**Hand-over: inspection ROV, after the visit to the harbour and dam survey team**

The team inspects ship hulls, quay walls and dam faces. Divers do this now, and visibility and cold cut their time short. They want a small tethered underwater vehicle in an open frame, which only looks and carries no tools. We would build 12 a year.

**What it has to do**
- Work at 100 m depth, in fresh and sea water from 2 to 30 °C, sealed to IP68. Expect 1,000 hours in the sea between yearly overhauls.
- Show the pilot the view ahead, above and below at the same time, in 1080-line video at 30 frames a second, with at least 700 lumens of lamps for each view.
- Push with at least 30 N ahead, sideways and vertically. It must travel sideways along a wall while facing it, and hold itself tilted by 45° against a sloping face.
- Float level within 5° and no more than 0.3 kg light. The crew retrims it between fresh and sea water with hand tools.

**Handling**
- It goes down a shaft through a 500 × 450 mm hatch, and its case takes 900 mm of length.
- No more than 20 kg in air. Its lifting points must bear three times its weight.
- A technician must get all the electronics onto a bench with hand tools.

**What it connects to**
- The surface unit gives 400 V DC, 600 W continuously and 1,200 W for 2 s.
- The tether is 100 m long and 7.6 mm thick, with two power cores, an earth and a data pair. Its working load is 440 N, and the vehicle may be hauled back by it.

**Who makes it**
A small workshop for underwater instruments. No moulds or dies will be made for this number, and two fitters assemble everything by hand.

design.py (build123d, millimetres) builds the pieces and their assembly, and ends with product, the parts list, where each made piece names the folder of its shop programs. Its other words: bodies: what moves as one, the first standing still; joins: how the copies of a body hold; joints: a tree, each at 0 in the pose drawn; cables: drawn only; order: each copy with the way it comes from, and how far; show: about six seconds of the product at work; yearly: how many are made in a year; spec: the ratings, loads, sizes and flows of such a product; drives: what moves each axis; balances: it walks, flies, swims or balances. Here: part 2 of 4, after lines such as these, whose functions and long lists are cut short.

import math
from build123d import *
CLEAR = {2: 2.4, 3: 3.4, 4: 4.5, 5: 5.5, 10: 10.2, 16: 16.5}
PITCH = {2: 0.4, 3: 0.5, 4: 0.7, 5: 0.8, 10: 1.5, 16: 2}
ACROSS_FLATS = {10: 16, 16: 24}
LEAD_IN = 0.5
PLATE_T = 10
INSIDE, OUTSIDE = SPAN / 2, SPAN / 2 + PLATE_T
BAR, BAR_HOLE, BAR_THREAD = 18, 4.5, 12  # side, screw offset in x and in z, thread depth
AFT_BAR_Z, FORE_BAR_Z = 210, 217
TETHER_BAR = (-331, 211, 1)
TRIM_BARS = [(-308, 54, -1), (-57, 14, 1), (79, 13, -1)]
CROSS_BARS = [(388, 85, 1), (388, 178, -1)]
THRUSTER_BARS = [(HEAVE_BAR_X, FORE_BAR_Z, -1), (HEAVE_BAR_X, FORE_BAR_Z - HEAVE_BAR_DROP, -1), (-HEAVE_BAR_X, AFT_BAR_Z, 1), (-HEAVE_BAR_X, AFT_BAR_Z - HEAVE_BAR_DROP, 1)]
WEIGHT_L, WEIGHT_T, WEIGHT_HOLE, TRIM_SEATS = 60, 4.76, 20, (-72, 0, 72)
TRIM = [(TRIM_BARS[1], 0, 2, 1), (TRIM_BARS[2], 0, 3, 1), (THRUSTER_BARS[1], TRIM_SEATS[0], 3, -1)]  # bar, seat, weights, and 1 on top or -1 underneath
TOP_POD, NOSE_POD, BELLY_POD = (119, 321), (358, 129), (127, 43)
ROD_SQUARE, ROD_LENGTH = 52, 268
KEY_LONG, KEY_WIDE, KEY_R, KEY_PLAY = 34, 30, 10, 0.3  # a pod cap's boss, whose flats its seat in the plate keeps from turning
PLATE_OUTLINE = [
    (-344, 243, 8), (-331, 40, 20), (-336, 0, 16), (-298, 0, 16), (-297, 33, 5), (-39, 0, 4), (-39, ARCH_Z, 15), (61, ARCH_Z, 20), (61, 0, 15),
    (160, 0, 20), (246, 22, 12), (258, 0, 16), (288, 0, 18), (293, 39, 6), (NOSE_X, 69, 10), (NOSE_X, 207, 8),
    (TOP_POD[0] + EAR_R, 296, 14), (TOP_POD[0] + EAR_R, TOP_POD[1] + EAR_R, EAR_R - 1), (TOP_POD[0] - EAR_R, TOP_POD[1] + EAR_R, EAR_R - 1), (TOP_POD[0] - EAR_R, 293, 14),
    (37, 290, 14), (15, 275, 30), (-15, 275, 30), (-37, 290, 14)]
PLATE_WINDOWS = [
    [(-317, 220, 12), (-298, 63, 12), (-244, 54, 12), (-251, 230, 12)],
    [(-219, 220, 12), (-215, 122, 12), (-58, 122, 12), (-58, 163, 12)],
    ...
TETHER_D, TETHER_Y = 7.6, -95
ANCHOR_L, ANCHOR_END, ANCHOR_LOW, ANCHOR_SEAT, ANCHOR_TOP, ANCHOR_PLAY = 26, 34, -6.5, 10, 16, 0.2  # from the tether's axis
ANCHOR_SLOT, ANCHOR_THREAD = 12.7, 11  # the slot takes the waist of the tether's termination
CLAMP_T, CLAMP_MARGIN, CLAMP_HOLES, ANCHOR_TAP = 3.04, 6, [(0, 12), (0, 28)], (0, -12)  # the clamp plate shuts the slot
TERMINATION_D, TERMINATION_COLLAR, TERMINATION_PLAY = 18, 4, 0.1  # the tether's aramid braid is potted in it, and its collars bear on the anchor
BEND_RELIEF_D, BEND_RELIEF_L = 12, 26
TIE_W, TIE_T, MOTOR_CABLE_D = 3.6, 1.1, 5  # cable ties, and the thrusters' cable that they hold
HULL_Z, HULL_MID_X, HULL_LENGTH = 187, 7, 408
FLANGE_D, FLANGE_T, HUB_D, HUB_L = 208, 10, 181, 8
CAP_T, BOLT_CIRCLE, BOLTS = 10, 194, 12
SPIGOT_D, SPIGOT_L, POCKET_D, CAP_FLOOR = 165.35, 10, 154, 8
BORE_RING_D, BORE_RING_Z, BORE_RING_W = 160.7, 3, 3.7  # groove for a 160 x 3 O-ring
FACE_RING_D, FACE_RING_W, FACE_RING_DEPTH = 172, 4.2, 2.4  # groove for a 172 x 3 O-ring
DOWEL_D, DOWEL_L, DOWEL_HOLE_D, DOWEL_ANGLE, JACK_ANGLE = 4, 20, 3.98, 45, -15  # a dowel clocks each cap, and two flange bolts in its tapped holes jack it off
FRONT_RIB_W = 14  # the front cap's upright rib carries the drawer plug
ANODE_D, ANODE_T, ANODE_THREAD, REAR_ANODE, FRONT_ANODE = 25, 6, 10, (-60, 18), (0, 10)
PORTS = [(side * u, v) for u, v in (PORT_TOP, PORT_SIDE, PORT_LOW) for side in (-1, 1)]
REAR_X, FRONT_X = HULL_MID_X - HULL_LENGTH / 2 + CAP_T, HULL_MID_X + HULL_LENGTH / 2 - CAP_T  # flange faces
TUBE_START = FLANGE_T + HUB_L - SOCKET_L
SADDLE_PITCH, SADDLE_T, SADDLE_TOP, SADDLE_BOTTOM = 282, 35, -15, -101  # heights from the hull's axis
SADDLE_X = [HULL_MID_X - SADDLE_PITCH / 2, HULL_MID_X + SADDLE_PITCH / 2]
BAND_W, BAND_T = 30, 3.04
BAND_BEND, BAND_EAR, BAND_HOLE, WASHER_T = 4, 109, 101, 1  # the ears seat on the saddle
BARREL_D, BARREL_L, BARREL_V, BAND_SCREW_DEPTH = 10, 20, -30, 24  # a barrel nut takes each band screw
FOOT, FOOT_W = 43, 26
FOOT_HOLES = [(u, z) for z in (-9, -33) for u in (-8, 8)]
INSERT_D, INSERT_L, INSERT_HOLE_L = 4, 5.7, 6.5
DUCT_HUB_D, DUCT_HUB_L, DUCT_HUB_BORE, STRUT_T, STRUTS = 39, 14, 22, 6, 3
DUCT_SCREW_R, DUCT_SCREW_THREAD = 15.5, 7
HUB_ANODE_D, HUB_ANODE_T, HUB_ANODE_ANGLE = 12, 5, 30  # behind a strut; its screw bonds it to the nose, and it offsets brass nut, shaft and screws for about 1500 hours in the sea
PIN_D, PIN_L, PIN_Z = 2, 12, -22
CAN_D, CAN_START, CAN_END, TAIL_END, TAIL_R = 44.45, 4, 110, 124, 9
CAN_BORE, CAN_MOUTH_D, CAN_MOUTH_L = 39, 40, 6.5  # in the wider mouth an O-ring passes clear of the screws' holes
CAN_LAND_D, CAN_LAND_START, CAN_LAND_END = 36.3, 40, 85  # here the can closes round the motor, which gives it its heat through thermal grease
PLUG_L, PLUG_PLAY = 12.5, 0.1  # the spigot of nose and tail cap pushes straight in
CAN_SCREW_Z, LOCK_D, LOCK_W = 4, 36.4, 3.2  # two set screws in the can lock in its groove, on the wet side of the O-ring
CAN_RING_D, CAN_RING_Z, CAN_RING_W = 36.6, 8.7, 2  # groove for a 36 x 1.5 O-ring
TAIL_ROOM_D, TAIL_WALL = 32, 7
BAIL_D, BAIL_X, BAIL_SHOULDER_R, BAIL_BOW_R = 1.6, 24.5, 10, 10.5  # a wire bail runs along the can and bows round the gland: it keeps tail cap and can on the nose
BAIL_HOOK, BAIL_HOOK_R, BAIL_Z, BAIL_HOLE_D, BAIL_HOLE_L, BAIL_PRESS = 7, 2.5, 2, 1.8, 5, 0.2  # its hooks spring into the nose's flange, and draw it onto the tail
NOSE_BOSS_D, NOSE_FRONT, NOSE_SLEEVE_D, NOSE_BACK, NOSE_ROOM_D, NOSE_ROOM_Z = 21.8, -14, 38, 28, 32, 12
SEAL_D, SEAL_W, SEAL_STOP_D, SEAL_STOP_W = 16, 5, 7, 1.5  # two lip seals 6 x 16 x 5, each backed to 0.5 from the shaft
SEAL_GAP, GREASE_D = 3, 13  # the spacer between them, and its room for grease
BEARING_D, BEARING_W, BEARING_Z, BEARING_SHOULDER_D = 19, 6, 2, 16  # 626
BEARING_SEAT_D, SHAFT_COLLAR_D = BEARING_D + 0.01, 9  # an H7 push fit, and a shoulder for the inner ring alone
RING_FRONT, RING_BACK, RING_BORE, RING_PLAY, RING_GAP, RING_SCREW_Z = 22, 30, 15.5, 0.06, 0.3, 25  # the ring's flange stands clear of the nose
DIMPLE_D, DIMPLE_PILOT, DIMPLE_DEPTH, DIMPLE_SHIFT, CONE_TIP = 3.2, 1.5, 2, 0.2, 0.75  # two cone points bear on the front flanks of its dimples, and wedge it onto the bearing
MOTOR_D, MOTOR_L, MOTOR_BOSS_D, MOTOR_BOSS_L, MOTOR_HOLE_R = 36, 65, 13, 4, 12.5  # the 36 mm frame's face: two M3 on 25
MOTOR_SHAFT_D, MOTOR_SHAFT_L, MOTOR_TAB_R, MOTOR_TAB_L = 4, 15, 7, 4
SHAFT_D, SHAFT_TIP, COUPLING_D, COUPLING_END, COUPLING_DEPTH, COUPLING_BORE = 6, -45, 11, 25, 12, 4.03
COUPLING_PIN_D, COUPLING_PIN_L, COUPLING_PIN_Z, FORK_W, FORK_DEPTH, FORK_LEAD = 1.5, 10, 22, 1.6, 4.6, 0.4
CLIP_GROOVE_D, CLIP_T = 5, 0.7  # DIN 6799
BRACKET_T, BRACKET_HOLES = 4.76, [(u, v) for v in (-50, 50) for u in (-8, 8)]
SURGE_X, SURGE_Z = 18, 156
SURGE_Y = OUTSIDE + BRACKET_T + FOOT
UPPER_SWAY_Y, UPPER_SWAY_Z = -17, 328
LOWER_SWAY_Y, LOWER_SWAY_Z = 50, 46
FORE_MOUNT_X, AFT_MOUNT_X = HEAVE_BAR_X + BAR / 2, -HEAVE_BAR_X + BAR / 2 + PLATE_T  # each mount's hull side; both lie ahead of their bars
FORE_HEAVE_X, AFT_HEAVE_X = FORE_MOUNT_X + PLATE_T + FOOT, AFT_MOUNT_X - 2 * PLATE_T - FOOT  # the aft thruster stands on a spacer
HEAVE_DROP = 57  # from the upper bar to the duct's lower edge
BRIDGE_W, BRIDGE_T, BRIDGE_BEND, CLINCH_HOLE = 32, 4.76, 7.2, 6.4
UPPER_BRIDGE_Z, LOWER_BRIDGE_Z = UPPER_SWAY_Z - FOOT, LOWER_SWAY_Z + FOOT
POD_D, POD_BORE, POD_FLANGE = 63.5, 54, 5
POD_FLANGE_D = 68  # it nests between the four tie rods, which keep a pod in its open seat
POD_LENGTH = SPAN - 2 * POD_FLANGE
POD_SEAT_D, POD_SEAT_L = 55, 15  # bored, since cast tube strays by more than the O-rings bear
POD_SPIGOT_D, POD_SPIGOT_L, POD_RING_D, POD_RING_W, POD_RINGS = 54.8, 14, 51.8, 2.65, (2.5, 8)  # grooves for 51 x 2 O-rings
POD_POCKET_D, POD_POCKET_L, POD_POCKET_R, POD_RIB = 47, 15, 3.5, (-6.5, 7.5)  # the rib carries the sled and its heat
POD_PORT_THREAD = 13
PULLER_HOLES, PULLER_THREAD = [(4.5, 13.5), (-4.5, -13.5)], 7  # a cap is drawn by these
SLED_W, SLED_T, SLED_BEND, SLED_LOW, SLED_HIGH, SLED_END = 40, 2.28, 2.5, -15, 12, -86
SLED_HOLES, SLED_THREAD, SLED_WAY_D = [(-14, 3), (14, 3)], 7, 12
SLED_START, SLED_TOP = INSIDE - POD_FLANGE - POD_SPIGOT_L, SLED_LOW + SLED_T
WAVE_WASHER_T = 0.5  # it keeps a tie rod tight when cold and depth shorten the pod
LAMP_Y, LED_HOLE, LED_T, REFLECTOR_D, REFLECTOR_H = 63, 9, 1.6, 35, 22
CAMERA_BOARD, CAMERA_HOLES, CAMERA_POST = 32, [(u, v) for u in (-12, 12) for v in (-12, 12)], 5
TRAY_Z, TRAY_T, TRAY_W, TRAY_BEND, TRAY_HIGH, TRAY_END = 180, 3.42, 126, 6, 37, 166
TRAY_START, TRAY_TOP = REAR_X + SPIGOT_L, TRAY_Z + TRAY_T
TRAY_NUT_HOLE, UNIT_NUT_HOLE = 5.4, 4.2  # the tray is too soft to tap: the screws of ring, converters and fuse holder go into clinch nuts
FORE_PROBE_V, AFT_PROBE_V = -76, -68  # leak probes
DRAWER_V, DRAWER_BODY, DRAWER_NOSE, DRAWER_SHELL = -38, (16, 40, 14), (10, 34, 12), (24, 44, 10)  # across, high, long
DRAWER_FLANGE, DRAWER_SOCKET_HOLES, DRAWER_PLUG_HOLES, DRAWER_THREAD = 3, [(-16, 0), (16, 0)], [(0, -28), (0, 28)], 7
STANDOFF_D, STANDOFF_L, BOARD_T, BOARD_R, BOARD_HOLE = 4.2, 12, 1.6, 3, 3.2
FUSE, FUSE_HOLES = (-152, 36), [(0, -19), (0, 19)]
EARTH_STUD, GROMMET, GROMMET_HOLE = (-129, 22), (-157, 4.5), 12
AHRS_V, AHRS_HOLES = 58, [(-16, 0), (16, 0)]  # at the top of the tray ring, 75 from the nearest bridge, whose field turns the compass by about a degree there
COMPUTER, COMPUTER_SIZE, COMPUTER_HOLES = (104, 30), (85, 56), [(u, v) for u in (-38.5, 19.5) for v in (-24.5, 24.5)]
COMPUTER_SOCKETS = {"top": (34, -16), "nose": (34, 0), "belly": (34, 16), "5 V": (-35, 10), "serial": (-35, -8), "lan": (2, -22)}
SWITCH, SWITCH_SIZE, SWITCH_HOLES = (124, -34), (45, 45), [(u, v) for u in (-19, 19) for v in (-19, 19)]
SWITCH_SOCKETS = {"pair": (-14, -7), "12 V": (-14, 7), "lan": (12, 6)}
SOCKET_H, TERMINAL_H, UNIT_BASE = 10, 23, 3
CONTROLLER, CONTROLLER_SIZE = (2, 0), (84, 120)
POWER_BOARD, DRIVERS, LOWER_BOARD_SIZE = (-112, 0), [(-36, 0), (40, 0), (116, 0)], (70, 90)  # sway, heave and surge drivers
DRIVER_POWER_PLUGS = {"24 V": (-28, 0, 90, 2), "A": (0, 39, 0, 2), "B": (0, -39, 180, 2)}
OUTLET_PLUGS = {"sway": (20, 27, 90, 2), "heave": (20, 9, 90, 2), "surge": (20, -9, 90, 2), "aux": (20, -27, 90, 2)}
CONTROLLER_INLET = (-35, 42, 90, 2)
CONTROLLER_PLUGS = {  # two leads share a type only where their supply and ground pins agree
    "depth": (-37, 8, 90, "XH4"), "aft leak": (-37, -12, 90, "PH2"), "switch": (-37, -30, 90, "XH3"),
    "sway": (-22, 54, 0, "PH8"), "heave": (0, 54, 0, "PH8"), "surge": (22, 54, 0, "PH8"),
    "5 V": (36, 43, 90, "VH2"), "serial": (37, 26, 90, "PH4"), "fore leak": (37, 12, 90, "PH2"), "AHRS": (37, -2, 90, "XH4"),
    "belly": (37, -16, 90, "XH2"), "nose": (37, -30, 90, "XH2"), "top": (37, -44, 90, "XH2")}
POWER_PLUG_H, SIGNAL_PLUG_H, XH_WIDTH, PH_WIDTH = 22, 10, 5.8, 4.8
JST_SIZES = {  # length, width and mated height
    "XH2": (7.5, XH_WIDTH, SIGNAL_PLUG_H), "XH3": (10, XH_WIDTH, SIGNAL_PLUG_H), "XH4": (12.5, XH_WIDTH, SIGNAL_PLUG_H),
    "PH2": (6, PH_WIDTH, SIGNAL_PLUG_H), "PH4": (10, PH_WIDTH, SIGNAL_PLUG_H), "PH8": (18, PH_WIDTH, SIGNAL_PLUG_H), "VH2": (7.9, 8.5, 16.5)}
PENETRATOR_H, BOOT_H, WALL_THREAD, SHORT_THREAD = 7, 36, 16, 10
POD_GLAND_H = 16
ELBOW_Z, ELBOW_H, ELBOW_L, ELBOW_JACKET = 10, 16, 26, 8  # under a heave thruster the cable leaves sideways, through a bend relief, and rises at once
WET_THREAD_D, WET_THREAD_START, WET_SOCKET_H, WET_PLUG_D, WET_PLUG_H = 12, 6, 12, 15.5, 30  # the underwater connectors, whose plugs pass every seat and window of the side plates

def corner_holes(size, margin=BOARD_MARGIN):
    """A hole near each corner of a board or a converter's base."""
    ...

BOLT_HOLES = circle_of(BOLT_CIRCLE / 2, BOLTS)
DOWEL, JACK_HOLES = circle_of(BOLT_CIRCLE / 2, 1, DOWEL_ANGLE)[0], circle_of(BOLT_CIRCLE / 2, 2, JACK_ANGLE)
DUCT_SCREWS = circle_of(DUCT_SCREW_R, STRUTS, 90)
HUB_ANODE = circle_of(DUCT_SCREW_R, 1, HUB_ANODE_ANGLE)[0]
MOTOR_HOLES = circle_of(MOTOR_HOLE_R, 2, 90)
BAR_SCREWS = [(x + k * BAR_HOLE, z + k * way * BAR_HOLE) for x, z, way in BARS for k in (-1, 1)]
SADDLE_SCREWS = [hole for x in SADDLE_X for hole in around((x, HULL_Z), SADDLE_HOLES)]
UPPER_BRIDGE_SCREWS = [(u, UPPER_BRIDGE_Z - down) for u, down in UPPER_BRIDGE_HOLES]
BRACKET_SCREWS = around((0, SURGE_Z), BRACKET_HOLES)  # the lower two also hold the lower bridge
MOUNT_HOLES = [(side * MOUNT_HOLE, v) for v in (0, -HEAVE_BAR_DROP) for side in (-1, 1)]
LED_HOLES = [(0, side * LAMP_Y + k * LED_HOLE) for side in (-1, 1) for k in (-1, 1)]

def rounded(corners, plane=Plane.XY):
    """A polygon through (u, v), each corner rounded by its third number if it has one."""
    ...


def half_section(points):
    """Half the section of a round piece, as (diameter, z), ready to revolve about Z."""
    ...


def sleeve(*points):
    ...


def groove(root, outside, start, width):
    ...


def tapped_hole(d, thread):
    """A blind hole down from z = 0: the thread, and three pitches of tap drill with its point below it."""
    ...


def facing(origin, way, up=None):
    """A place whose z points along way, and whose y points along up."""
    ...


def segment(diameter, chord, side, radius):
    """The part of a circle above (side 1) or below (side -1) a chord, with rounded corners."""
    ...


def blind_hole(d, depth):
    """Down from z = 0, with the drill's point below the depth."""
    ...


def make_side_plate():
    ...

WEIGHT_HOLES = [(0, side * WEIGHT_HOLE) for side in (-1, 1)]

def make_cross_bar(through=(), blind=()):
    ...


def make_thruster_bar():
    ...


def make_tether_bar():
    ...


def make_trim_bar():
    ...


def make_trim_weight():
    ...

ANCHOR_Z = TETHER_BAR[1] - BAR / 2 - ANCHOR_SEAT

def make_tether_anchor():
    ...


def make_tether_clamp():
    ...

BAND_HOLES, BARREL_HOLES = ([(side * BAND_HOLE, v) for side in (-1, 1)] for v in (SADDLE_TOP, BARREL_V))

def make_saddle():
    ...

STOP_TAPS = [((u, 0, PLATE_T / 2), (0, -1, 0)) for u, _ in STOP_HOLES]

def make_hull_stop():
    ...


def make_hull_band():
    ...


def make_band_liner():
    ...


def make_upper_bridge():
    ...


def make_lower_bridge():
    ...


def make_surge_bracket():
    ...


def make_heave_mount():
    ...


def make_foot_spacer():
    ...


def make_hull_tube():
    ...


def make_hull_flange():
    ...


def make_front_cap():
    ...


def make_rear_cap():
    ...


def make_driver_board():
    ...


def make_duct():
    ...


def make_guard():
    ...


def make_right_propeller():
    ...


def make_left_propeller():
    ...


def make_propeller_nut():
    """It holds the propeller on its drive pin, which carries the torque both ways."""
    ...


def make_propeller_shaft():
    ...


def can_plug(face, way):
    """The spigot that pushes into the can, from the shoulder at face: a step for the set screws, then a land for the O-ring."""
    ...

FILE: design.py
def plug_grooves(face, way):
    """The O-ring's groove and the set screws': root, outside, start, width."""
    return [(root, CAN_MOUTH_D, face + way * middle - width / 2, width) for root, middle, width in ((CAN_RING_D, CAN_RING_Z + CAN_RING_W / 2, CAN_RING_W), (LOCK_D, CAN_SCREW_Z, LOCK_W))]


SEAL_BACK = NOSE_FRONT + 2 * SEAL_W + SEAL_GAP
NOSE_BOSS = [(NOSE_BOSS_D - 2 * LEAD_IN, NOSE_FRONT), (NOSE_BOSS_D, NOSE_FRONT + LEAD_IN), (NOSE_BOSS_D, 0), (CAN_D - 0.6, 0), (CAN_D, 0.3)]
NOSE_OUTSIDE = [*can_plug(CAN_START, 1), (NOSE_SLEEVE_D, NOSE_BACK - LEAD_IN), (NOSE_SLEEVE_D - 2 * LEAD_IN, NOSE_BACK)]
NOSE_BORE = [(NOSE_ROOM_D + 2 * LEAD_IN, NOSE_BACK), (NOSE_ROOM_D, NOSE_BACK - LEAD_IN), (NOSE_ROOM_D, NOSE_ROOM_Z), (BEARING_D + 2 * LEAD_IN, NOSE_ROOM_Z), (BEARING_SEAT_D, NOSE_ROOM_Z - LEAD_IN), (BEARING_SEAT_D, BEARING_Z),
             (BEARING_SHOULDER_D, BEARING_Z), (BEARING_SHOULDER_D, SEAL_BACK + SEAL_STOP_W), (SEAL_STOP_D, SEAL_BACK + SEAL_STOP_W)]
SEAL_SEAT = [(SEAL_STOP_D, SEAL_BACK), (SEAL_D, SEAL_BACK), (SEAL_D, NOSE_FRONT + 0.8), (SEAL_D + 0.6, NOSE_FRONT)]
NOSE_GROOVES = plug_grooves(CAN_START, 1)
BAIL_HOLES = [((side * CAN_D / 2, 0, BAIL_Z), (side, 0, 0)) for side in (-1, 1)]


def make_thruster_nose():
    with BuildPart() as nose:
        revolve(half_section(NOSE_BOSS + NOSE_OUTSIDE + NOSE_BORE + SEAL_SEAT), Axis.Z)
        for sizes in NOSE_GROOVES:
            revolve(groove(*sizes), Axis.Z, mode=Mode.SUBTRACT)
        with Locations(*[facing((u, v, 0), (0, 0, -1)) for u, v in (*DUCT_SCREWS, HUB_ANODE)]):
            add(tapped_hole(3, DUCT_SCREW_THREAD), mode=Mode.SUBTRACT)
        with Locations(facing((0, 0, RING_SCREW_Z), (1, 0, 0))):
            Hole(1.5)
        with Locations(*[facing(*hole) for hole in BAIL_HOLES]):
            add(blind_hole(BAIL_HOLE_D, BAIL_HOLE_L), mode=Mode.SUBTRACT)
    return nose.part


SPACER_D = SEAL_D - 0.15
SPACER_OUTSIDE = [(SPACER_D - 0.6, SEAL_GAP), (SPACER_D, SEAL_GAP - 0.3), (SPACER_D, 0)]


def make_seal_spacer():
    """It backs the outer seal, and stands on the inner one's case."""
    with BuildPart() as spacer:
        revolve(half_section([*SPACER_OUTSIDE, (SEAL_STOP_D, 0), (SEAL_STOP_D, SEAL_STOP_W), (GREASE_D, SEAL_STOP_W), (GREASE_D, SEAL_GAP)]), Axis.Z)
    return spacer.part


RING_NOSE = BEARING_Z + BEARING_W  # it clamps the bearing's outer ring on its shoulder
RING_SLEEVE_D, RING_BODY_D, RING_PILOT_D = BEARING_D - 0.2, NOSE_ROOM_D - RING_PLAY, MOTOR_BOSS_D
RING_OUTSIDE = [(RING_SLEEVE_D - 0.6, RING_NOSE), (RING_SLEEVE_D, RING_NOSE + 0.3), (RING_SLEEVE_D, RING_FRONT), (RING_BODY_D - 2 * LEAD_IN, RING_FRONT), (RING_BODY_D, RING_FRONT + LEAD_IN),
                (RING_BODY_D, NOSE_BACK + RING_GAP), (NOSE_SLEEVE_D, NOSE_BACK + RING_GAP), (NOSE_SLEEVE_D, RING_BACK)]
RING_INSIDE = [(RING_PILOT_D + 2 * LEAD_IN, RING_BACK), (RING_PILOT_D, RING_BACK - LEAD_IN), (RING_PILOT_D, COUPLING_END), (RING_BORE, COUPLING_END), (RING_BORE, RING_NOSE)]
DIMPLES = [((side * RING_BODY_D / 2, 0, RING_SCREW_Z + DIMPLE_SHIFT), (side, 0, 0)) for side in (-1, 1)]
RING_SCREW_TIP = (RING_BODY_D - DIMPLE_D + CONE_TIP) / 2 + DIMPLE_SHIFT


def make_motor_ring():
    dimple = sleeve((0, 0), (DIMPLE_D, 0), (DIMPLE_PILOT, (DIMPLE_PILOT - DIMPLE_D) / 2), (DIMPLE_PILOT, -DIMPLE_DEPTH), (0, -DIMPLE_DEPTH - 0.3 * DIMPLE_PILOT))
    with BuildPart() as ring:
        revolve(half_section(RING_OUTSIDE + RING_INSIDE), Axis.Z)
        with Locations(*MOTOR_HOLES):
            Hole(CLEAR[3] / 2)
        with Locations(*[facing(*place) for place in DIMPLES]):
            add(dimple, mode=Mode.SUBTRACT)
    return ring.part


def can_mouth(face, way, land):
    """An end of the can from its face inward: mouth, the O-ring's lead-in and seat, and the lead-in of the motor's land."""
    points = [(CAN_MOUTH_D + 0.8, 0), (CAN_MOUTH_D, 0.7), (CAN_MOUTH_D, CAN_MOUTH_L + 0.2), (CAN_BORE, CAN_MOUTH_L + 1.6)]
    return [*[(d, face + way * z) for d, z in points], (CAN_BORE, land - 3 * way), (CAN_LAND_D, land)]


CAN_ENDS = [(CAN_START, 1, CAN_LAND_START), (CAN_END, -1, CAN_LAND_END)]
CAN_SCREWS = [(side, face + way * CAN_SCREW_Z) for face, way, _ in CAN_ENDS for side in (-1, 1)]


def make_thruster_can():
    with BuildPart() as can:
        revolve(half_section([(CAN_D, CAN_START), (CAN_D, CAN_END), *can_mouth(*CAN_ENDS[1]), *reversed(can_mouth(*CAN_ENDS[0]))]), Axis.Z)
        with Locations(*[facing((side * CAN_D / 2, 0, z), (side, 0, 0)) for side, z in CAN_SCREWS]):
            Hole(1.5, CAN_D / 4)
    return can.part


TAIL_START, TAIL_FLOOR = CAN_END - PLUG_L, TAIL_END - TAIL_WALL
TAIL_GROOVES = plug_grooves(CAN_END, -1)


def make_tail_cap():
    inside = [(10, TAIL_END), (10, TAIL_FLOOR), (TAIL_ROOM_D, TAIL_FLOOR), (TAIL_ROOM_D, TAIL_START)]
    with BuildPart() as cap:
        revolve(half_section([*reversed(can_plug(CAN_END, -1)), (CAN_D, TAIL_END, TAIL_R), *inside]), Axis.Z)
        for sizes in TAIL_GROOVES:
            revolve(groove(*sizes), Axis.Z, mode=Mode.SUBTRACT)
    return cap.part


BAIL_TOP, BAIL_ANGLE = TAIL_END + BAIL_D / 2 - BAIL_PRESS, math.degrees(math.asin(BAIL_BOW_R / BAIL_X))
BAIL_SIDE = [(BAIL_X - BAIL_HOOK, 0, BAIL_Z), (BAIL_X, 0, BAIL_Z), (BAIL_X, 0, BAIL_TOP)]


def make_can_bail():
    bow = (0, BAIL_X * math.tan(math.radians(BAIL_ANGLE)), BAIL_TOP)
    with BuildPart() as bail:
        with BuildLine():
            FilletPolyline(*BAIL_SIDE, bow, *[(-x, y, z) for x, y, z in reversed(BAIL_SIDE)], radius=[BAIL_HOOK_R, BAIL_SHOULDER_R, BAIL_BOW_R, BAIL_SHOULDER_R, BAIL_HOOK_R])
        with BuildSketch(Plane(BAIL_SIDE[0], z_dir=(1, 0, 0))):
            Circle(BAIL_D / 2)
        sweep()
    return bail.part


# Camera pod

POD_MOUTH = [(POD_SEAT_D + 1.2, 0), (POD_SEAT_D, 1.5), (POD_SEAT_D, POD_SEAT_L), (POD_BORE, POD_SEAT_L + LEAD_IN)]  # the O-rings' lead-in and seat


def make_pod_tube():
    with BuildPart() as tube:
        revolve(half_section([(POD_D, 0), (POD_D, POD_LENGTH), *[(d, POD_LENGTH - z) for d, z in POD_MOUTH], *reversed(POD_MOUTH)]), Axis.Z)
    return tube.part


POD_CAP_END, POD_PORT_DRILL = POD_FLANGE + POD_SPIGOT_L, 10 - PITCH[10]
POD_CAP_RIM = [(POD_FLANGE_D - 2 * LEAD_IN, 0), (POD_FLANGE_D, LEAD_IN)]
POD_CAP_PLUG = [(POD_FLANGE_D, POD_FLANGE - 0.3), (POD_FLANGE_D - 0.6, POD_FLANGE), (POD_SPIGOT_D, POD_FLANGE), (POD_SPIGOT_D, POD_CAP_END - 1), (POD_SPIGOT_D - 1.2, POD_CAP_END)]
POD_GROOVES = [(POD_RING_D, POD_SPIGOT_D, POD_FLANGE + z, POD_RING_W) for z in POD_RINGS]


def key_sketch():
    with BuildSketch() as sketch:
        RectangleRounded(KEY_WIDE, KEY_LONG, KEY_R)
    return sketch.sketch


def pod_pockets():
    return [segment(POD_POCKET_D, chord, side, POD_POCKET_R) for chord, side in zip(POD_RIB, (-1, 1))]


def make_pod_cap():
    port = [(POD_PORT_DRILL, POD_CAP_END), (POD_PORT_DRILL, POD_PORT_THREAD - PLATE_T), (10, POD_PORT_THREAD - PLATE_T), (10, 0)]
    with BuildPart() as cap:
        revolve(half_section([*POD_CAP_RIM, *POD_CAP_PLUG, *port]), Axis.Z)
        extrude(key_sketch(), -PLATE_T)
        chamfer(cap.faces().sort_by(Axis.Z)[0].edges(), LEAD_IN)
        with BuildSketch():
            Circle(5)
        extrude(amount=-PLATE_T, mode=Mode.SUBTRACT)
        for sizes in POD_GROOVES:
            revolve(groove(*sizes), Axis.Z, mode=Mode.SUBTRACT)
        for pocket in pod_pockets():
            extrude(Pos(0, 0, POD_CAP_END) * pocket, POD_POCKET_L, dir=(0, 0, -1), mode=Mode.SUBTRACT)
        with Locations(*[(u, v, POD_CAP_END) for u, v in SLED_HOLES]):
            add(tapped_hole(3, SLED_THREAD), mode=Mode.SUBTRACT)
        with Locations(*[facing((u, v, -PLATE_T), (0, 0, -1)) for u, v in PULLER_HOLES]):
            add(tapped_hole(3, PULLER_THREAD), mode=Mode.SUBTRACT)
    return cap.part


def make_camera_sled():
    back = SLED_START - SLED_T
    side = [(SLED_END, SLED_LOW), (SLED_START, SLED_LOW, SLED_BEND + SLED_T), (SLED_START, SLED_HIGH), (back, SLED_HIGH), (back, SLED_TOP, SLED_BEND), (SLED_END, SLED_TOP)]
    with BuildPart() as sled:
        extrude(rounded(side, Plane.YZ), SLED_W / 2, both=True)
        for d, places in ((CLEAR[3], SLED_HOLES), (SLED_WAY_D, [(0, 0)])):
            with Locations(*[facing((u, SLED_START, v), (0, 1, 0)) for u, v in places]):
                Hole(d / 2, 2 * SLED_T)
        for d, places in ((CLEAR[2], CAMERA_HOLES), (2, LED_HOLES)):
            with Locations(*places):
                Hole(d / 2)
    return sled.part


# Bought parts

def screw(head, d, length, key, key_depth):
    """A screw from its head's half section; the origin is where the head bears."""
    top = max(z for _, z, *_ in head)
    with BuildPart() as part:
        revolve(half_section([(0, top), *head, (d, 0.12 * d - length), (0.76 * d, -length), (0, -length)]), Axis.Z)
        with BuildSketch(Plane.XY.offset(top)):
            RegularPolygon(key / 2, 6, major_radius=False)
        extrude(amount=-key_depth, mode=Mode.SUBTRACT)
    return part.part


def make_button_screw(d, length):  # ISO 7380
    return screw([(0.9 * d, 0.55 * d), (1.7 * d, 0.24 * d), (1.9 * d, 0.08 * d), (1.9 * d, 0), (d, 0)], d, length, {3: 2, 4: 2.5, 5: 3}[d], 0.35 * d)


def make_cap_screw(d, length):  # ISO 4762
    head, key = {2: (3.8, 1.5), 3: (5.5, 2.5), 4: (7, 3), 5: (8.5, 4)}[d]
    return screw([(head - 0.16 * d, d), (head, 0.9 * d), (head, 0), (d, 0)], d, length, key, 0.55 * d)


def make_countersunk_screw(length):  # ISO 10642 M3
    return screw([(6.72, 0), (3, -1.86)], 3, length, 2, 1.2)


def make_set_screw(length):  # ISO 4026 M3
    return screw([(3, 0)], 3, length, 1.5, 1.2)


def make_cone_screw(length):  # ISO 4027 M3; the origin is its tip
    with BuildPart() as part:
        revolve(half_section([(0, 0), (CONE_TIP, 0), (3, (3 - CONE_TIP) / 2), (3, length), (0, length)]), Axis.Z)
        with BuildSketch(Plane.XY.offset(length)):
            RegularPolygon(0.75, 6, major_radius=False)
        extrude(amount=-1.2, mode=Mode.SUBTRACT)
    return part.part


def make_guard_screw():
    with BuildPart() as part:
        revolve(half_section([(0, 1.8), (2.8, 1.8), (4.2, 1), (4.2, 0), (2.2, 0), (2.2, -4.7), (0.4, -6.5), (0, -6.5)]), Axis.Z)
        with BuildSketch(Plane.XY.offset(1.8)):
            Rectangle(2, 0.5)
            Rectangle(0.5, 2)
        extrude(amount=-1, mode=Mode.SUBTRACT)
    return part.part


def ring(bore, outside, start, end):
    return sleeve((bore, start), (outside, start), (outside, end), (bore, end))


def hexagon(flats, start, end, *turned):
    """A hexagon, with round features added to it or cut from it."""
    with BuildPart() as part:
        with BuildSketch(Plane.XY.offset(start)):
            RegularPolygon(flats / 2, 6, major_radius=False)
        extrude(amount=end - start)
        for points, mode in turned:
            revolve(half_section(points), Axis.Z, mode=mode)
    return part.part


def rod(d, start, end, mode=Mode.ADD):
    return [(0, start), (d, start), (d, end), (0, end)], mode


def make_lock_nut():  # ISO 7040 M5
    return hexagon(8, 0, 4.7, ([(0, 4.7), (7.5, 4.7), (6.4, 6.2), (0, 6.2)], Mode.ADD), rod(5, 0, 6.2, Mode.SUBTRACT))


def make_flange_nut():  # DIN 6926 M5
    return hexagon(8, 1, 5.2, rod(11.8, 0, 1), rod(7.6, 5.2, 7), rod(5, 0, 7, Mode.SUBTRACT))


def make_clinch_nut(d, shank, body, height=2):
    return sleeve((d, -0.9), (shank, -0.9), (shank, 0), (body, 0), (body, height), (d, height))


def make_plain_nut():  # ISO 4032 M4
    return hexagon(7, 0, 3.2, rod(4, 0, 3.2, Mode.SUBTRACT))


def make_thin_nut(d):  # ISO 4035
    return hexagon(ACROSS_FLATS[d], 0, d / 2, rod(d, 0, d, Mode.SUBTRACT))


def make_o_ring(bore, cord):
    with BuildPart() as part:
        Torus((bore + cord) / 2, cord / 2)
    return part.part


PORT_RING_DEPTH = 1.15


def port_fitting(d, thread, hex_h, *features):
    """What seals a port: a thread toward -z, and a hexagon with an O-ring's groove under it."""
    seat = [(d + 1, 0), (d + 5, 0), (d + 5, PORT_RING_DEPTH), (d + 1, PORT_RING_DEPTH)]
    return hexagon(ACROSS_FLATS[d], 0, hex_h, rod(d, -thread, 0), (seat, Mode.SUBTRACT), *features)


def make_penetrator(d, thread, bore):
    # Epoxy fills the bore round the cable once the fitting is screwed home; the bore is drawn open
    return port_fitting(d, thread, 5, rod(d + 2, 5, PENETRATOR_H), rod(bore, -thread, PENETRATOR_H, Mode.SUBTRACT))


def make_pod_penetrator():
    dome = [(0, 5), (14, 5), (14, POD_GLAND_H, 2.5), (0, POD_GLAND_H)]
    return port_fitting(10, SHORT_THREAD, 5, (dome, Mode.ADD), rod(6.2, -SHORT_THREAD, POD_GLAND_H, Mode.SUBTRACT))


def make_boot_penetrator():
    boot = [(0, 4), (11, 4), (9, 8), (8.5, BOOT_H - 6), (10, BOOT_H - 6), (10, BOOT_H), (0, BOOT_H)]
    return port_fitting(10, SHORT_THREAD, 4, (boot, Mode.ADD), rod(6.2, -SHORT_THREAD, BOOT_H, Mode.SUBTRACT))


def make_elbow_penetrator():
    """Its arm points along y, and ends in a bend relief."""
    head = [(0, 4), (14, 4), (14, ELBOW_H, 2.5), (0, ELBOW_H)]
    with BuildPart() as elbow:
        add(port_fitting(10, SHORT_THREAD, 4, (head, Mode.ADD)))
        with Locations(facing((0, 0, ELBOW_Z), (0, 1, 0))):
            add(sleeve((0, 0), (10, 0), (10, ELBOW_L / 2), (7.5, ELBOW_L), (0, ELBOW_L)))
            add(sleeve(*rod(6.2, 0, ELBOW_L)[0]), mode=Mode.SUBTRACT)
        add(sleeve(*rod(6.6, -SHORT_THREAD, ELBOW_H - 2.5)[0]), mode=Mode.SUBTRACT)
    return elbow.part


WET_INSERT_D = 8


def make_wet_socket():
    return port_fitting(10, WALL_THREAD, 5, rod(WET_THREAD_D, 5, WET_SOCKET_H), rod(WET_INSERT_D, WET_THREAD_START, WET_SOCKET_H, Mode.SUBTRACT))


def make_wet_plug():
    """Moulded on its cable: a keyed insert, and a free sleeve that screws onto the socket."""
    start, grip = WET_THREAD_START, WET_SOCKET_H + 5
    return sleeve((0, start + 1), (WET_INSERT_D, start + 1), (WET_INSERT_D, WET_SOCKET_H), (WET_THREAD_D, WET_SOCKET_H), (WET_THREAD_D, start), (WET_PLUG_D, start), (WET_PLUG_D, grip, 1),
                  (11, grip), (8, WET_PLUG_H), (0, WET_PLUG_H))


TERMINATION_END = ANCHOR_L / 2 + TERMINATION_PLAY + TERMINATION_COLLAR


def make_tether_termination():
    """Moulded on the tether: a waist between two collars, and a bend relief toward -z."""
    waist, neck, bore = ANCHOR_SLOT - TERMINATION_PLAY, ANCHOR_L / 2 + TERMINATION_PLAY, TETHER_D + 0.1
    tip = -TERMINATION_END - BEND_RELIEF_L
    return sleeve((bore, tip), (bore + 1.5, tip), (BEND_RELIEF_D, -TERMINATION_END), (TERMINATION_D, -TERMINATION_END, 1), (TERMINATION_D, -neck), (waist, -neck),
                  (waist, neck), (TERMINATION_D, neck), (TERMINATION_D, TERMINATION_END, 1), (bore, TERMINATION_END))


def make_barrel_nut():
    with BuildPart() as nut:
        Cylinder(BARREL_D / 2, BARREL_L)
        with Locations(facing((0, 0, 0), (0, 1, 0))):
            Hole(2.5)
        with Locations((0, 0, BARREL_L / 2)):
            Box(1.2, BARREL_D, 3, mode=Mode.SUBTRACT)
    return nut.part


def make_vent_plug(thread):
    return port_fitting(10, thread, 3, rod(8, 3, 5))


def make_depth_sensor():
    return port_fitting(10, WALL_THREAD, 5, rod(14, 5, 11), rod(4, 8, 11, Mode.SUBTRACT))


def make_clip():  # DIN 6799 5
    with BuildPart() as clip:
        with BuildSketch():
            Circle(5.5)
            Circle(CLIP_GROOVE_D / 2, mode=Mode.SUBTRACT)
            Rectangle(6, 4.1, align=(Align.MIN, Align.CENTER), mode=Mode.SUBTRACT)
        extrude(amount=CLIP_T)
    return clip.part


def make_bearing_outer():
    return sleeve((BEARING_D, 0), (BEARING_D, BEARING_W), (14.8, BEARING_W), (14.8, BEARING_W - 0.3), (10.3, BEARING_W - 0.3), (10.3, 0.3), (14.8, 0.3), (14.8, 0))


def make_shaft_seal():
    """Its rubber case is 0.2 over the seat, and its cup opens toward the water."""
    return sleeve((SEAL_D + 0.2, 0), (SEAL_D + 0.2, SEAL_W), (7, SEAL_W), (SHAFT_D - 0.4, 1.2), (7, 0), (9, 0), (9, 3.5), (13.5, 3.5), (13.5, 0))


def make_motor_stator():
    """Case, magnets, brushes and the two tabs; the mounting face is z = 0."""
    bore = MOTOR_SHAFT_D + 0.06
    with BuildPart() as stator:
        revolve(half_section([(bore, -MOTOR_BOSS_L), (MOTOR_BOSS_D - 0.03, -MOTOR_BOSS_L), (MOTOR_BOSS_D - 0.03, 0), (MOTOR_D, 0), (MOTOR_D, MOTOR_L, 1.5), (bore, MOTOR_L),
                              (bore, MOTOR_L - 5), (23, MOTOR_L - 5), (23, 7), (bore, 7)]), Axis.Z)
        with Locations(*MOTOR_HOLES):
            Hole(1.5, 5.5)
        with Locations((-MOTOR_TAB_R, 0, MOTOR_L), (MOTOR_TAB_R, 0, MOTOR_L)):
            Box(2, 3, MOTOR_TAB_L, align=(Align.CENTER, Align.CENTER, Align.MIN))
    return stator.part


def make_motor_rotor():
    """Shaft with its cross hole, armature and commutator."""
    with BuildPart() as rotor:
        revolve(half_section([(0, -MOTOR_SHAFT_L), (MOTOR_SHAFT_D, -MOTOR_SHAFT_L), (MOTOR_SHAFT_D, 7.05), (8, 7.05), (8, 10), (22, 10), (22, 48), (9, 48), (9, MOTOR_L - 5.05),
                              (MOTOR_SHAFT_D, MOTOR_L - 5.05), (MOTOR_SHAFT_D, MOTOR_L - 1), (0, MOTOR_L - 1)]), Axis.Z)
        with Locations(facing((0, 0, COUPLING_PIN_Z - RING_BACK), (1, 0, 0))):
            Hole((COUPLING_PIN_D - 0.02) / 2)
    return rotor.part


MOTOR_PLUG_START, MOTOR_PLUG_END = MOTOR_L + 0.5, MOTOR_L + 8


def make_motor_plug():
    with BuildPart() as plug:
        with BuildSketch(Plane.XY.offset(MOTOR_PLUG_START)):
            RectangleRounded(2 * MOTOR_TAB_R + 6, 7, 1)
        extrude(amount=MOTOR_PLUG_END - MOTOR_PLUG_START)
        with Locations((-MOTOR_TAB_R, 0, MOTOR_L), (MOTOR_TAB_R, 0, MOTOR_L)):
            Box(1.94, 3, MOTOR_TAB_L, align=(Align.CENTER, Align.CENTER, Align.MIN), mode=Mode.SUBTRACT)  # sprung, and closer than the tabs
    return plug.part


def make_drawer_socket():
    """Its flange lies on z = 0, its body reaches back through the tray ring, and its mouth is flared."""
    with BuildPart() as socket:
        with BuildSketch():
            RectangleRounded(40, DRAWER_BODY[1] + 8, 3)
            with Locations(*DRAWER_SOCKET_HOLES):
                Circle(CLEAR[3] / 2, mode=Mode.SUBTRACT)
        extrude(amount=DRAWER_FLANGE)
        with BuildSketch():
            RectangleRounded(*DRAWER_BODY[:2], 2)
        extrude(amount=-DRAWER_BODY[2])
        with BuildSketch(Plane.XY.offset(DRAWER_FLANGE)):
            Rectangle(*DRAWER_NOSE[:2])
        extrude(amount=-DRAWER_NOSE[2], mode=Mode.SUBTRACT)
        chamfer(max(socket.faces().sort_by(Axis.Z)[-1].inner_wires(), key=lambda wire: wire.length).edges(), 2)
    return socket.part

def make_drawer_plug():
    """A foot on z = 0, a shell that the leads enter from its sides, and the nose."""
    return unit((FRONT_RIB_W, 64, DRAWER_FLANGE), DRAWER_PLUG_HOLES, (0, 0, *DRAWER_SHELL), (0, 0, *DRAWER_NOSE[:2], DRAWER_SHELL[2] + DRAWER_NOSE[2]))


def unit(base, holes, *blocks, hole_d=CLEAR[3]):
    """An electronic unit: a base (length, width, thickness) with its holes, and blocks (x, y, length, width, height) on it."""
    with BuildPart() as part:
        for x, y, *size in ((0, 0, *base), *blocks):
            with Locations((x, y)):
                Box(*size, align=(Align.CENTER, Align.CENTER, Align.MIN))
        for hole in holes:
            with Locations(hole):
                Hole(hole_d / 2)
    return part.part


def terminal_x(size):
    return size[0] / 2 - 16


def make_converter(size):
    return unit((*size, UNIT_BASE), corner_holes(size), (0, 0, size[0] - 18, size[1], 14), *[(side * terminal_x(size), 0, 10, 22, TERMINAL_H) for side in (-1, 1)])


def make_fuse_holder():
    return unit((18, 46, UNIT_BASE), FUSE_HOLES, (0, 0, 16, 28, TERMINAL_H))


def make_ahrs():
    return unit((40, 26, UNIT_BASE), AHRS_HOLES, (0, 0, 24, 26, 13), (0, 0, 12, 6, TERMINAL_H))


def make_computer():
    return unit((*COMPUTER_SIZE, BOARD_T), COMPUTER_HOLES, (-4, 4, 32, 32, 12), *[(*place, 7, 10, SOCKET_H) for place in COMPUTER_SOCKETS.values()])


def make_switch():
    return unit((*SWITCH_SIZE, BOARD_T), SWITCH_HOLES, (0, -6, 14, 14, 4), *[(*place, 7, 10, SOCKET_H) for place in SWITCH_SOCKETS.values()])


def make_leak_probe():
    return unit((26, 8, 2), [(0, 0)], (9, 0, 6, 6, 6), (-9, 0, 8, 8, 4))


def make_earth_lug():
    return unit((8, 8, 1), [(0, 0)], (0, 5, 5, 4, 1), (0, 9, 5, 8, 4), hole_d=CLEAR[4])


def make_grommet():
    lip, bore = GROMMET_HOLE + 3, GROMMET_HOLE - 3
    return sleeve((bore, -1.5), (lip, -1.5), (lip, 0), (GROMMET_HOLE, 0), (GROMMET_HOLE, TRAY_T), (lip, TRAY_T), (lip, TRAY_T + 1.5), (bore, TRAY_T + 1.5))


def make_plug(length, width, height):
    """A keyed header with its plug in it."""
    return unit((length, width, 0.55 * height), [], (0, 0, length - 1.6, width - 1, height), (0, width / 2, 0.4 * length, 1.4, 0.8 * height))


def make_cable_tie(reach):
    """A strap round a member of a side plate and the cable that runs along it. The cable is the z axis; reach is to the member's two edges."""
    low, high, face = -reach[0], reach[1], MOTOR_CABLE_D / 2 + 0.1
    loop = [(low, face + PLATE_T), (low, face), (-2, -face), (2, -face), (high, face), (high, face + PLATE_T)]
    with BuildPart() as tie:
        with BuildSketch():
            Polygon(*loop, align=None)
            offset(amount=TIE_T)
            Polygon(*loop, align=None, mode=Mode.SUBTRACT)
            with Locations((0, -face - 0.5)):
                Rectangle(4.5, 4, align=(Align.CENTER, Align.MAX))
        extrude(amount=TIE_W / 2, both=True)
    return tie.part


CAMERA_H = 28


def make_camera():
    deck = CAMERA_POST + BOARD_T
    with BuildPart() as camera:
        with Locations(*CAMERA_HOLES):
            Cylinder(2.2, CAMERA_POST, align=(Align.CENTER, Align.CENTER, Align.MIN))
        with BuildSketch(Plane.XY.offset(CAMERA_POST)):
            RectangleRounded(CAMERA_BOARD, CAMERA_BOARD, 2)
        extrude(amount=BOARD_T)
        with BuildSketch(Plane.XY.offset(deck)):
            Rectangle(17, 17)
            with Locations((0, 13)):
                Rectangle(10, 5)
        extrude(amount=6)
        revolve(half_section([(0, deck), (14, deck), (14, CAMERA_H - 5), (17, CAMERA_H - 5), (17, CAMERA_H), (12, CAMERA_H), (11, CAMERA_H - 1), (0, CAMERA_H - 0.2)]), Axis.Z)
        with Locations(*CAMERA_HOLES):
            Hole(1, CAMERA_POST)
    return camera.part


def make_led():
    with BuildPart() as led:
        revolve(half_section([(0, 0), (23, 0), (23, LED_T), (5, LED_T), (5, LED_T + 3, 2), (0, LED_T + 3)]), Axis.Z)
        with Locations((0, -LED_HOLE), (0, LED_HOLE)):
            Hole(CLEAR[2] / 2)
    return led.part


def make_reflector():
    return sleeve((5.2, 0), (10, 0), (11, 3), (26, 11, 20), (REFLECTOR_D, REFLECTOR_H), (REFLECTOR_D - 2, REFLECTOR_H), (24, 11.5, 20))


# Places

def thruster_place(origin, tail, foot):
    return facing(origin, tail, -Vector(foot))


AXES = ["starboard surge", "port surge", "upper sway", "lower sway", "forward heave", "aft heave"]
THRUSTERS = [
    thruster_place((SURGE_X, -SURGE_Y, SURGE_Z), (1, 0, 0), (0, 1, 0)),
    thruster_place((SURGE_X, SURGE_Y, SURGE_Z), (1, 0, 0), (0, -1, 0)),
    thruster_place((0, UPPER_SWAY_Y, UPPER_SWAY_Z), (0, 1, 0), (0, 0, -1)),
    thruster_place((0, LOWER_SWAY_Y, LOWER_SWAY_Z), (0, -1, 0), (0, 0, 1)),
    thruster_place((FORE_HEAVE_X, 0, FORE_BAR_Z - HEAVE_DROP), (0, 0, -1), (-1, 0, 0)),
    thruster_place((AFT_HEAVE_X, 0, AFT_BAR_Z - HEAVE_DROP), (0, 0, -1), (1, 0, 0))]
PODS = [Pos(x, 0, z) * Rot(0, turn, 0) for (x, z), turn in ((TOP_POD, 0), (NOSE_POD, 90), (BELLY_POD, 180))]
POD_CAPS = [pod * facing((0, side * INSIDE, 0), (0, -side, 0), (0, 0, 1)) for pod in PODS for side in (1, -1)]  # port, then starboard
REAR, FRONT = facing((REAR_X, 0, HULL_Z), (1, 0, 0), (0, 0, 1)), facing((FRONT_X, 0, HULL_Z), (-1, 0, 0), (0, 0, 1))
SADDLES = [facing((x, 0, HULL_Z), (1, 0, 0), (0, 0, 1)) for x in SADDLE_X]
MOUNTS = [facing((FORE_MOUNT_X, 0, FORE_BAR_Z), (1, 0, 0), (0, 0, 1)), facing((AFT_MOUNT_X, 0, AFT_BAR_Z), (-1, 0, 0), (0, 0, 1))]
BRACKETS = [facing((0, side * (OUTSIDE + BRACKET_T), SURGE_Z), (0, -side, 0), (0, 0, side)) for side in (-1, 1)]
BRIDGES = [Pos(0, 0, UPPER_BRIDGE_Z) * Rot(0, 180, 0), Pos(0, 0, LOWER_BRIDGE_Z)]
TRAY_RING = facing((TRAY_END, 0, HULL_Z), (1, 0, 0), (0, 0, 1))
FLIP = Rot(180, 0, 0)
UPPER_DECK, LOWER_DECK = TRAY_Z + STANDOFF_L, TRAY_TOP - STANDOFF_L
LOWER_BOARDS = [Pos(*board, LOWER_DECK) * FLIP for board in (POWER_BOARD, *DRIVERS)]
CONTROLLER_PLACE = Pos(*CONTROLLER, UPPER_DECK)
ANCHOR = Pos(TETHER_BAR[0], TETHER_Y, ANCHOR_Z)
CLAMP, TERMINATION = ANCHOR * Pos(0, 0, ANCHOR_LOW - CLAMP_T), ANCHOR * Rot(0, 90, 0)
STOPS = [Pos(x + way * SADDLE_T / 2, 0, HULL_Z + SADDLE_BOTTOM) * Rot(0, 0, -90 * way) for x, way in zip(SADDLE_X, (-1, 1))]
ANODES = [end * Pos(*place, -CAP_T) * FLIP for end, place in ((REAR, REAR_ANODE), (FRONT, FRONT_ANODE))]
DRAWER_SOCKET, DRAWER_PLUG = TRAY_RING * Pos(0, DRAWER_V, PLATE_T), FRONT * Pos(0, DRAWER_V, SPIGOT_L)
AHRS = TRAY_RING * Pos(0, AHRS_V) * FLIP
PROBES = [TRAY_RING * Pos(0, FORE_PROBE_V) * FLIP, REAR * Pos(0, AFT_PROBE_V, CAP_FLOOR - CAP_T)]
STACKS = [(facing((x, seat, z + side * BAR / 2), (0, 0, side), (0, 1, 0)), count) for (x, z, _), seat, count, side in TRIM]


def bar_place(x, z, way):
    return Pos(x, 0, z) * Rot(0, 0, 0 if way > 0 else 180)


def on_plates(holes, y=OUTSIDE):
    """Places on the outside of the port plate, then of the starboard plate."""
    return [facing((x, side * y, z), (0, side, 0)) for side in (1, -1) for x, z in holes]


def on_port(end, port):
    """On the outside of a cap, at the port of that number; even numbers are to starboard."""
    y, v = PORTS[port]
    way = -1 if end is REAR else 1
    return facing((HULL_MID_X + way * HULL_LENGTH / 2, y, HULL_Z + v), (way, 0, 0))


def on_board(board, plug):
    x, y, angle, _ = plug
    return board * Pos(x, y, BOARD_T) * Rot(0, 0, angle)


def on_foot(thrusters, grip):
    return [t * facing((u, -FOOT - grip, z), (0, -1, 0)) for t in thrusters for u, z in FOOT_HOLES]


def tie_place(x, z, side, edges):
    """Where a cable is tied inside the port (1) or starboard (-1) plate, between two of its edges, and how far these lie from the cable."""
    lines = [(Vector(a[0], 0, a[1]), Vector(b[0] - a[0], 0, b[1] - a[1]).normalized()) for a, b in edges]
    place = facing((x, side * (INSIDE - MOTOR_CABLE_D / 2 - 0.1), z), lines[0][1] + lines[1][1], (0, side, 0))
    across = (place * Pos(1, 0, 0)).position - place.position
    gaps = [start + heading * (Vector(x, 0, z) - start).dot(heading) - Vector(x, 0, z) for start, heading in lines]
    return place, [gap.length + 0.1 for gap in sorted(gaps, key=across.dot)]


TIES = {  # they keep the three long cables out of the ducts
    "Post": tie_place(-328, 120, -1, [PLATE_OUTLINE[1::-1], PLATE_WINDOWS[0][1::-1]]),
    "Skid": tie_place(-190, 36, -1, [PLATE_OUTLINE[5:3:-1], PLATE_WINDOWS[2][2:0:-1]]),
    "Rail": tie_place(-108, 266, 1, [(PLATE_OUTLINE[-1], PLATE_OUTLINE[0]), PLATE_WINDOWS[3][::-3]])}
TETHER_PORT, VENT_PORT, DEPTH_PORT = on_port(REAR, 0), on_port(REAR, 1), on_port(REAR, 5)
CABLE_PORTS = [on_port(REAR, k) for k in (2, 3, 4)] + [on_port(FRONT, k) for k in range(6)]
SMALL_PORTS = [VENT_PORT, DEPTH_PORT, *CABLE_PORTS]
TAIL_PORTS = [t * Pos(0, 0, TAIL_END) for t in THRUSTERS]
ELBOWS = [facing(port.position, (0, 0, -1), (0, -1, 0)) for port in TAIL_PORTS[4:]]  # the tail cap is turned until the arm points to starboard
HUB_ANODES = [t * Pos(*HUB_ANODE, -DUCT_HUB_L) * FLIP for t in THRUSTERS]
POD_PORTS = [cap * Pos(0, 0, -PLATE_T) * FLIP for cap in POD_CAPS]
LEDS = [pod * Pos(0, side * LAMP_Y, SLED_TOP) for pod in PODS for side in (1, -1)]
POWER_PLUGS = [on_board(LOWER_BOARDS[0], plug) for plug in OUTLET_PLUGS.values()] + [on_board(board, plug) for board in LOWER_BOARDS[1:] for plug in DRIVER_POWER_PLUGS.values()]
POWER_PLUGS.append(on_board(CONTROLLER_PLACE, CONTROLLER_INLET))


def controller_plugs(kind):
    return [on_board(CONTROLLER_PLACE, plug) for plug in CONTROLLER_PLUGS.values() if plug[3] == kind]


if __name__ == "__main__":
    trim_bar, trim_weight, hull_stop, seal_spacer = make_trim_bar(), make_trim_weight(), make_hull_stop(), make_seal_spacer()
    side_plate, cross_bar, thruster_bar, tether_clamp = make_side_plate(), make_cross_bar(), make_thruster_bar(), make_tether_clamp()
    saddle, hull_band, band_liner, surge_bracket, heave_mount = make_saddle(), make_hull_band(), make_band_liner(), make_surge_bracket(), make_heave_mount()
    hull_flange, driver_board = make_hull_flange(), make_driver_board()
    duct, guard, right_propeller, left_propeller, propeller_nut = make_duct(), make_guard(), make_right_propeller(), make_left_propeller(), make_propeller_nut()
    propeller_shaft, thruster_nose, motor_ring, thruster_can, tail_cap = make_propeller_shaft(), make_thruster_nose(), make_motor_ring(), make_thruster_can(), make_tail_cap()
    pod_tube, pod_cap, camera_sled = make_pod_tube(), make_pod_cap(), make_camera_sled()
    button = {size: make_button_screw(*size) for size in ((3, 6), (3, 8), (3, 10), (3, 14), (3, 25), (4, 12), (4, 20), (4, 25), (4, 35), (5, 14), (5, 16), (5, 20), (5, 25))}
    cap_head = {size: make_cap_screw(*size) for size in ((2, 4), (2, 6), (3, 10), (3, 12), (3, 20), (4, 10), (4, 12), (4, 16), (4, 45), (5, 35))}
    countersunk, guard_screw, set_screw = make_countersunk_screw(10), make_guard_screw(), make_set_screw(4)
    lock_nut, flange_nut, port_nut, insert = make_lock_nut(), make_flange_nut(), make_thin_nut(10), ring(3, INSERT_D, -INSERT_L, 0)
    clinch_nut, tray_nut, standoff = make_clinch_nut(5, CLINCH_HOLE, 8.7), make_clinch_nut(4, TRAY_NUT_HOLE, 7.9), ring(3, STANDOFF_D, 0, STANDOFF_L)
    unit_nut, cone_screw, hub_anode = make_clinch_nut(3, UNIT_NUT_HOLE, 6.3, 1.5), make_cone_screw(4), ring(CLEAR[3], HUB_ANODE_D, 0, HUB_ANODE_T)
    coupling_pin, elbow_penetrator, can_bail = sleeve(*rod(COUPLING_PIN_D, 0, COUPLING_PIN_L)[0]), make_elbow_penetrator(), make_can_bail()
    tie_rod, drive_pin = sleeve(*rod(5, -ROD_LENGTH, 0)[0]), sleeve(*rod(PIN_D, 0, PIN_L)[0])
    face_ring, bore_ring, can_ring, pod_ring, port_ring = make_o_ring(172, 3), make_o_ring(160, 3), make_o_ring(36, 1.5), make_o_ring(51, 2), make_o_ring(11, 1.5)
    short_penetrator, boot_penetrator, wet_socket, wet_plug = make_penetrator(10, SHORT_THREAD, 6.2), make_boot_penetrator(), make_wet_socket(), make_wet_plug()
    washer, wave_washer, barrel_nut, anode = ring(5.3, 10, 0, WASHER_T), ring(5.3, 10, 0, WAVE_WASHER_T), make_barrel_nut(), ring(CLEAR[5], ANODE_D, 0, ANODE_T)
    dowel, leak_probe, motor_plug = sleeve((0, 0), (DOWEL_D, 0), (DOWEL_D, DOWEL_L - 0.4), (DOWEL_D - 0.8, DOWEL_L), (0, DOWEL_L)), make_leak_probe(), make_motor_plug()
    pod_penetrator, pod_vent, camera, led, reflector = make_pod_penetrator(), make_vent_plug(SHORT_THREAD), make_camera(), make_led(), make_reflector()
    stator, rotor, clip, shaft_seal = make_motor_stator(), make_motor_rotor(), make_clip(), make_shaft_seal()
    bearing_outer, bearing_inner = make_bearing_outer(), ring(SHAFT_D, 10.2, 0, BEARING_W)
    power_plug = make_plug(12, 8.6, POWER_PLUG_H)
    signal_plug = {kind: make_plug(*size) for kind, size in JST_SIZES.items()}

    assembly = Compound(children=[
        *[Pos(0, y, 0) * Rot(90, 0, 0) * side_plate for y in (OUTSIDE, -INSIDE)],  # Side plate
        bar_place(*TETHER_BAR) * make_tether_bar(),  # Tether bar-1
        *[bar_place(*bar) * trim_bar for bar in TRIM_BARS],  # Trim bar
        *[place * Pos(0, 0, k * WEIGHT_T) * trim_weight for place, count in STACKS for k in range(count)],  # Trim weight
        *[place * Pos(u, v, count * WEIGHT_T) * button[4, 25] for place, count in STACKS for u, v in WEIGHT_HOLES],  # Trim screw
        *[bar_place(*bar) * cross_bar for bar in CROSS_BARS],  # Cross bar
        *[bar_place(*bar) * thruster_bar for bar in THRUSTER_BARS],  # Thruster bar
        *[place * button[4, 20] for place in on_plates(BAR_SCREWS)],  # Bar screw
        ANCHOR * make_tether_anchor(),  # Tether anchor-1
        CLAMP * tether_clamp,  # Tether clamp-1
        *[CLAMP * Pos(u, v) * FLIP * button[4, 35] for u, v in CLAMP_HOLES],  # Clamp screw
        CLAMP * Pos(*ANCHOR_TAP) * FLIP * button[4, 12],  # Anchor screw-1
        TERMINATION * make_tether_termination(),  # Tether termination-1
        *[place * saddle for place in SADDLES],  # Saddle
        *[place * button[5, 25] for place in on_plates(SADDLE_SCREWS)],  # Saddle screw
        *[place * band_liner for place in SADDLES],  # Band liner
        *[place * hull_band for place in SADDLES],  # Hull band
        *[place * facing((u, v + BAND_T, 0), (0, 1, 0)) * washer for place in SADDLES for u, v in BAND_HOLES],  # Band washer
        *[place * facing((u, v + BAND_T + WASHER_T, 0), (0, 1, 0)) * button[5, 25] for place in SADDLES for u, v in BAND_HOLES],  # Band screw
        *[place * Pos(u, v) * barrel_nut for place in SADDLES for u, v in BARREL_HOLES],  # Barrel nut
        *[place * hull_stop for place in STOPS],  # Hull stop
        *[place * Pos(0, -SADDLE_T) * facing(*hole) * cap_head[4, 45] for place in STOPS for hole in STOP_TAPS],  # Stop screw
        BRIDGES[0] * make_upper_bridge(),  # Upper bridge-1
        BRIDGES[1] * make_lower_bridge(),  # Lower bridge-1
        *[place * FLIP * clinch_nut for holes in (UPPER_BRIDGE_SCREWS, BRACKET_SCREWS[:2]) for place in on_plates(holes, INSIDE - BRIDGE_T)],  # Clinch nut
        *[place * button[5, 20] for place in on_plates(UPPER_BRIDGE_SCREWS)],  # Bridge screw
        *[place * surge_bracket for place in BRACKETS],  # Surge bracket
        *[place * button[5, 25] for place in on_plates(BRACKET_SCREWS[:2], OUTSIDE + BRACKET_T)],  # Lower bracket screw
        *[place * button[5, 16] for place in on_plates(BRACKET_SCREWS[2:], OUTSIDE + BRACKET_T)],  # Upper bracket screw
        *[place * heave_mount for place in MOUNTS],  # Heave mount
        MOUNTS[1] * Pos(0, 0, PLATE_T) * make_foot_spacer(),  # Foot spacer-1
        *[MOUNTS[0] * Pos(u, v, PLATE_T) * button[4, 25] for u, v in MOUNT_HOLES],  # Mount screw
        *[MOUNTS[1] * Pos(u, v) * FLIP * button[4, 25] for u, v in MOUNT_HOLES],  # Mount screw
        *[place * countersunk for place in on_foot(THRUSTERS[:2], BRACKET_T)],  # Surge foot screw
        *[place * button[3, 10] for place in on_foot(THRUSTERS[2:4], BRIDGE_T)],  # Sway foot screw
        *[place * button[3, 14] for place in on_foot(THRUSTERS[4:5], PLATE_T)],  # Forward foot screw
        *[place * button[3, 25] for place in on_foot(THRUSTERS[5:], 2 * PLATE_T)],  # Aft foot screw

        REAR * Pos(0, 0, TUBE_START) * make_hull_tube(),  # Hull tube-1
        *[end * hull_flange for end in (REAR, FRONT)],  # Hull flange
        REAR * make_rear_cap(),  # Rear cap-1
        FRONT * make_front_cap(),  # Front cap-1
        *[end * Pos(0, 0, FACE_RING_DEPTH / 2) * face_ring for end in (REAR, FRONT)],  # Face O-ring
        *[end * Pos(0, 0, BORE_RING_Z + BORE_RING_W / 2) * bore_ring for end in (REAR, FRONT)],  # Bore O-ring
        *[end * Pos(u, v, -CAP_T) * FLIP * cap_head[5, 35] for end in (REAR, FRONT) for u, v in BOLT_HOLES],  # Flange bolt
        *[end * Pos(u, v, FLANGE_T) * Rot(0, 0, 30) * lock_nut for end in (REAR, FRONT) for u, v in BOLT_HOLES],  # Flange nut
        *[end * Pos(*DOWEL, -CAP_T) * dowel for end in (REAR, FRONT)],  # Cap dowel
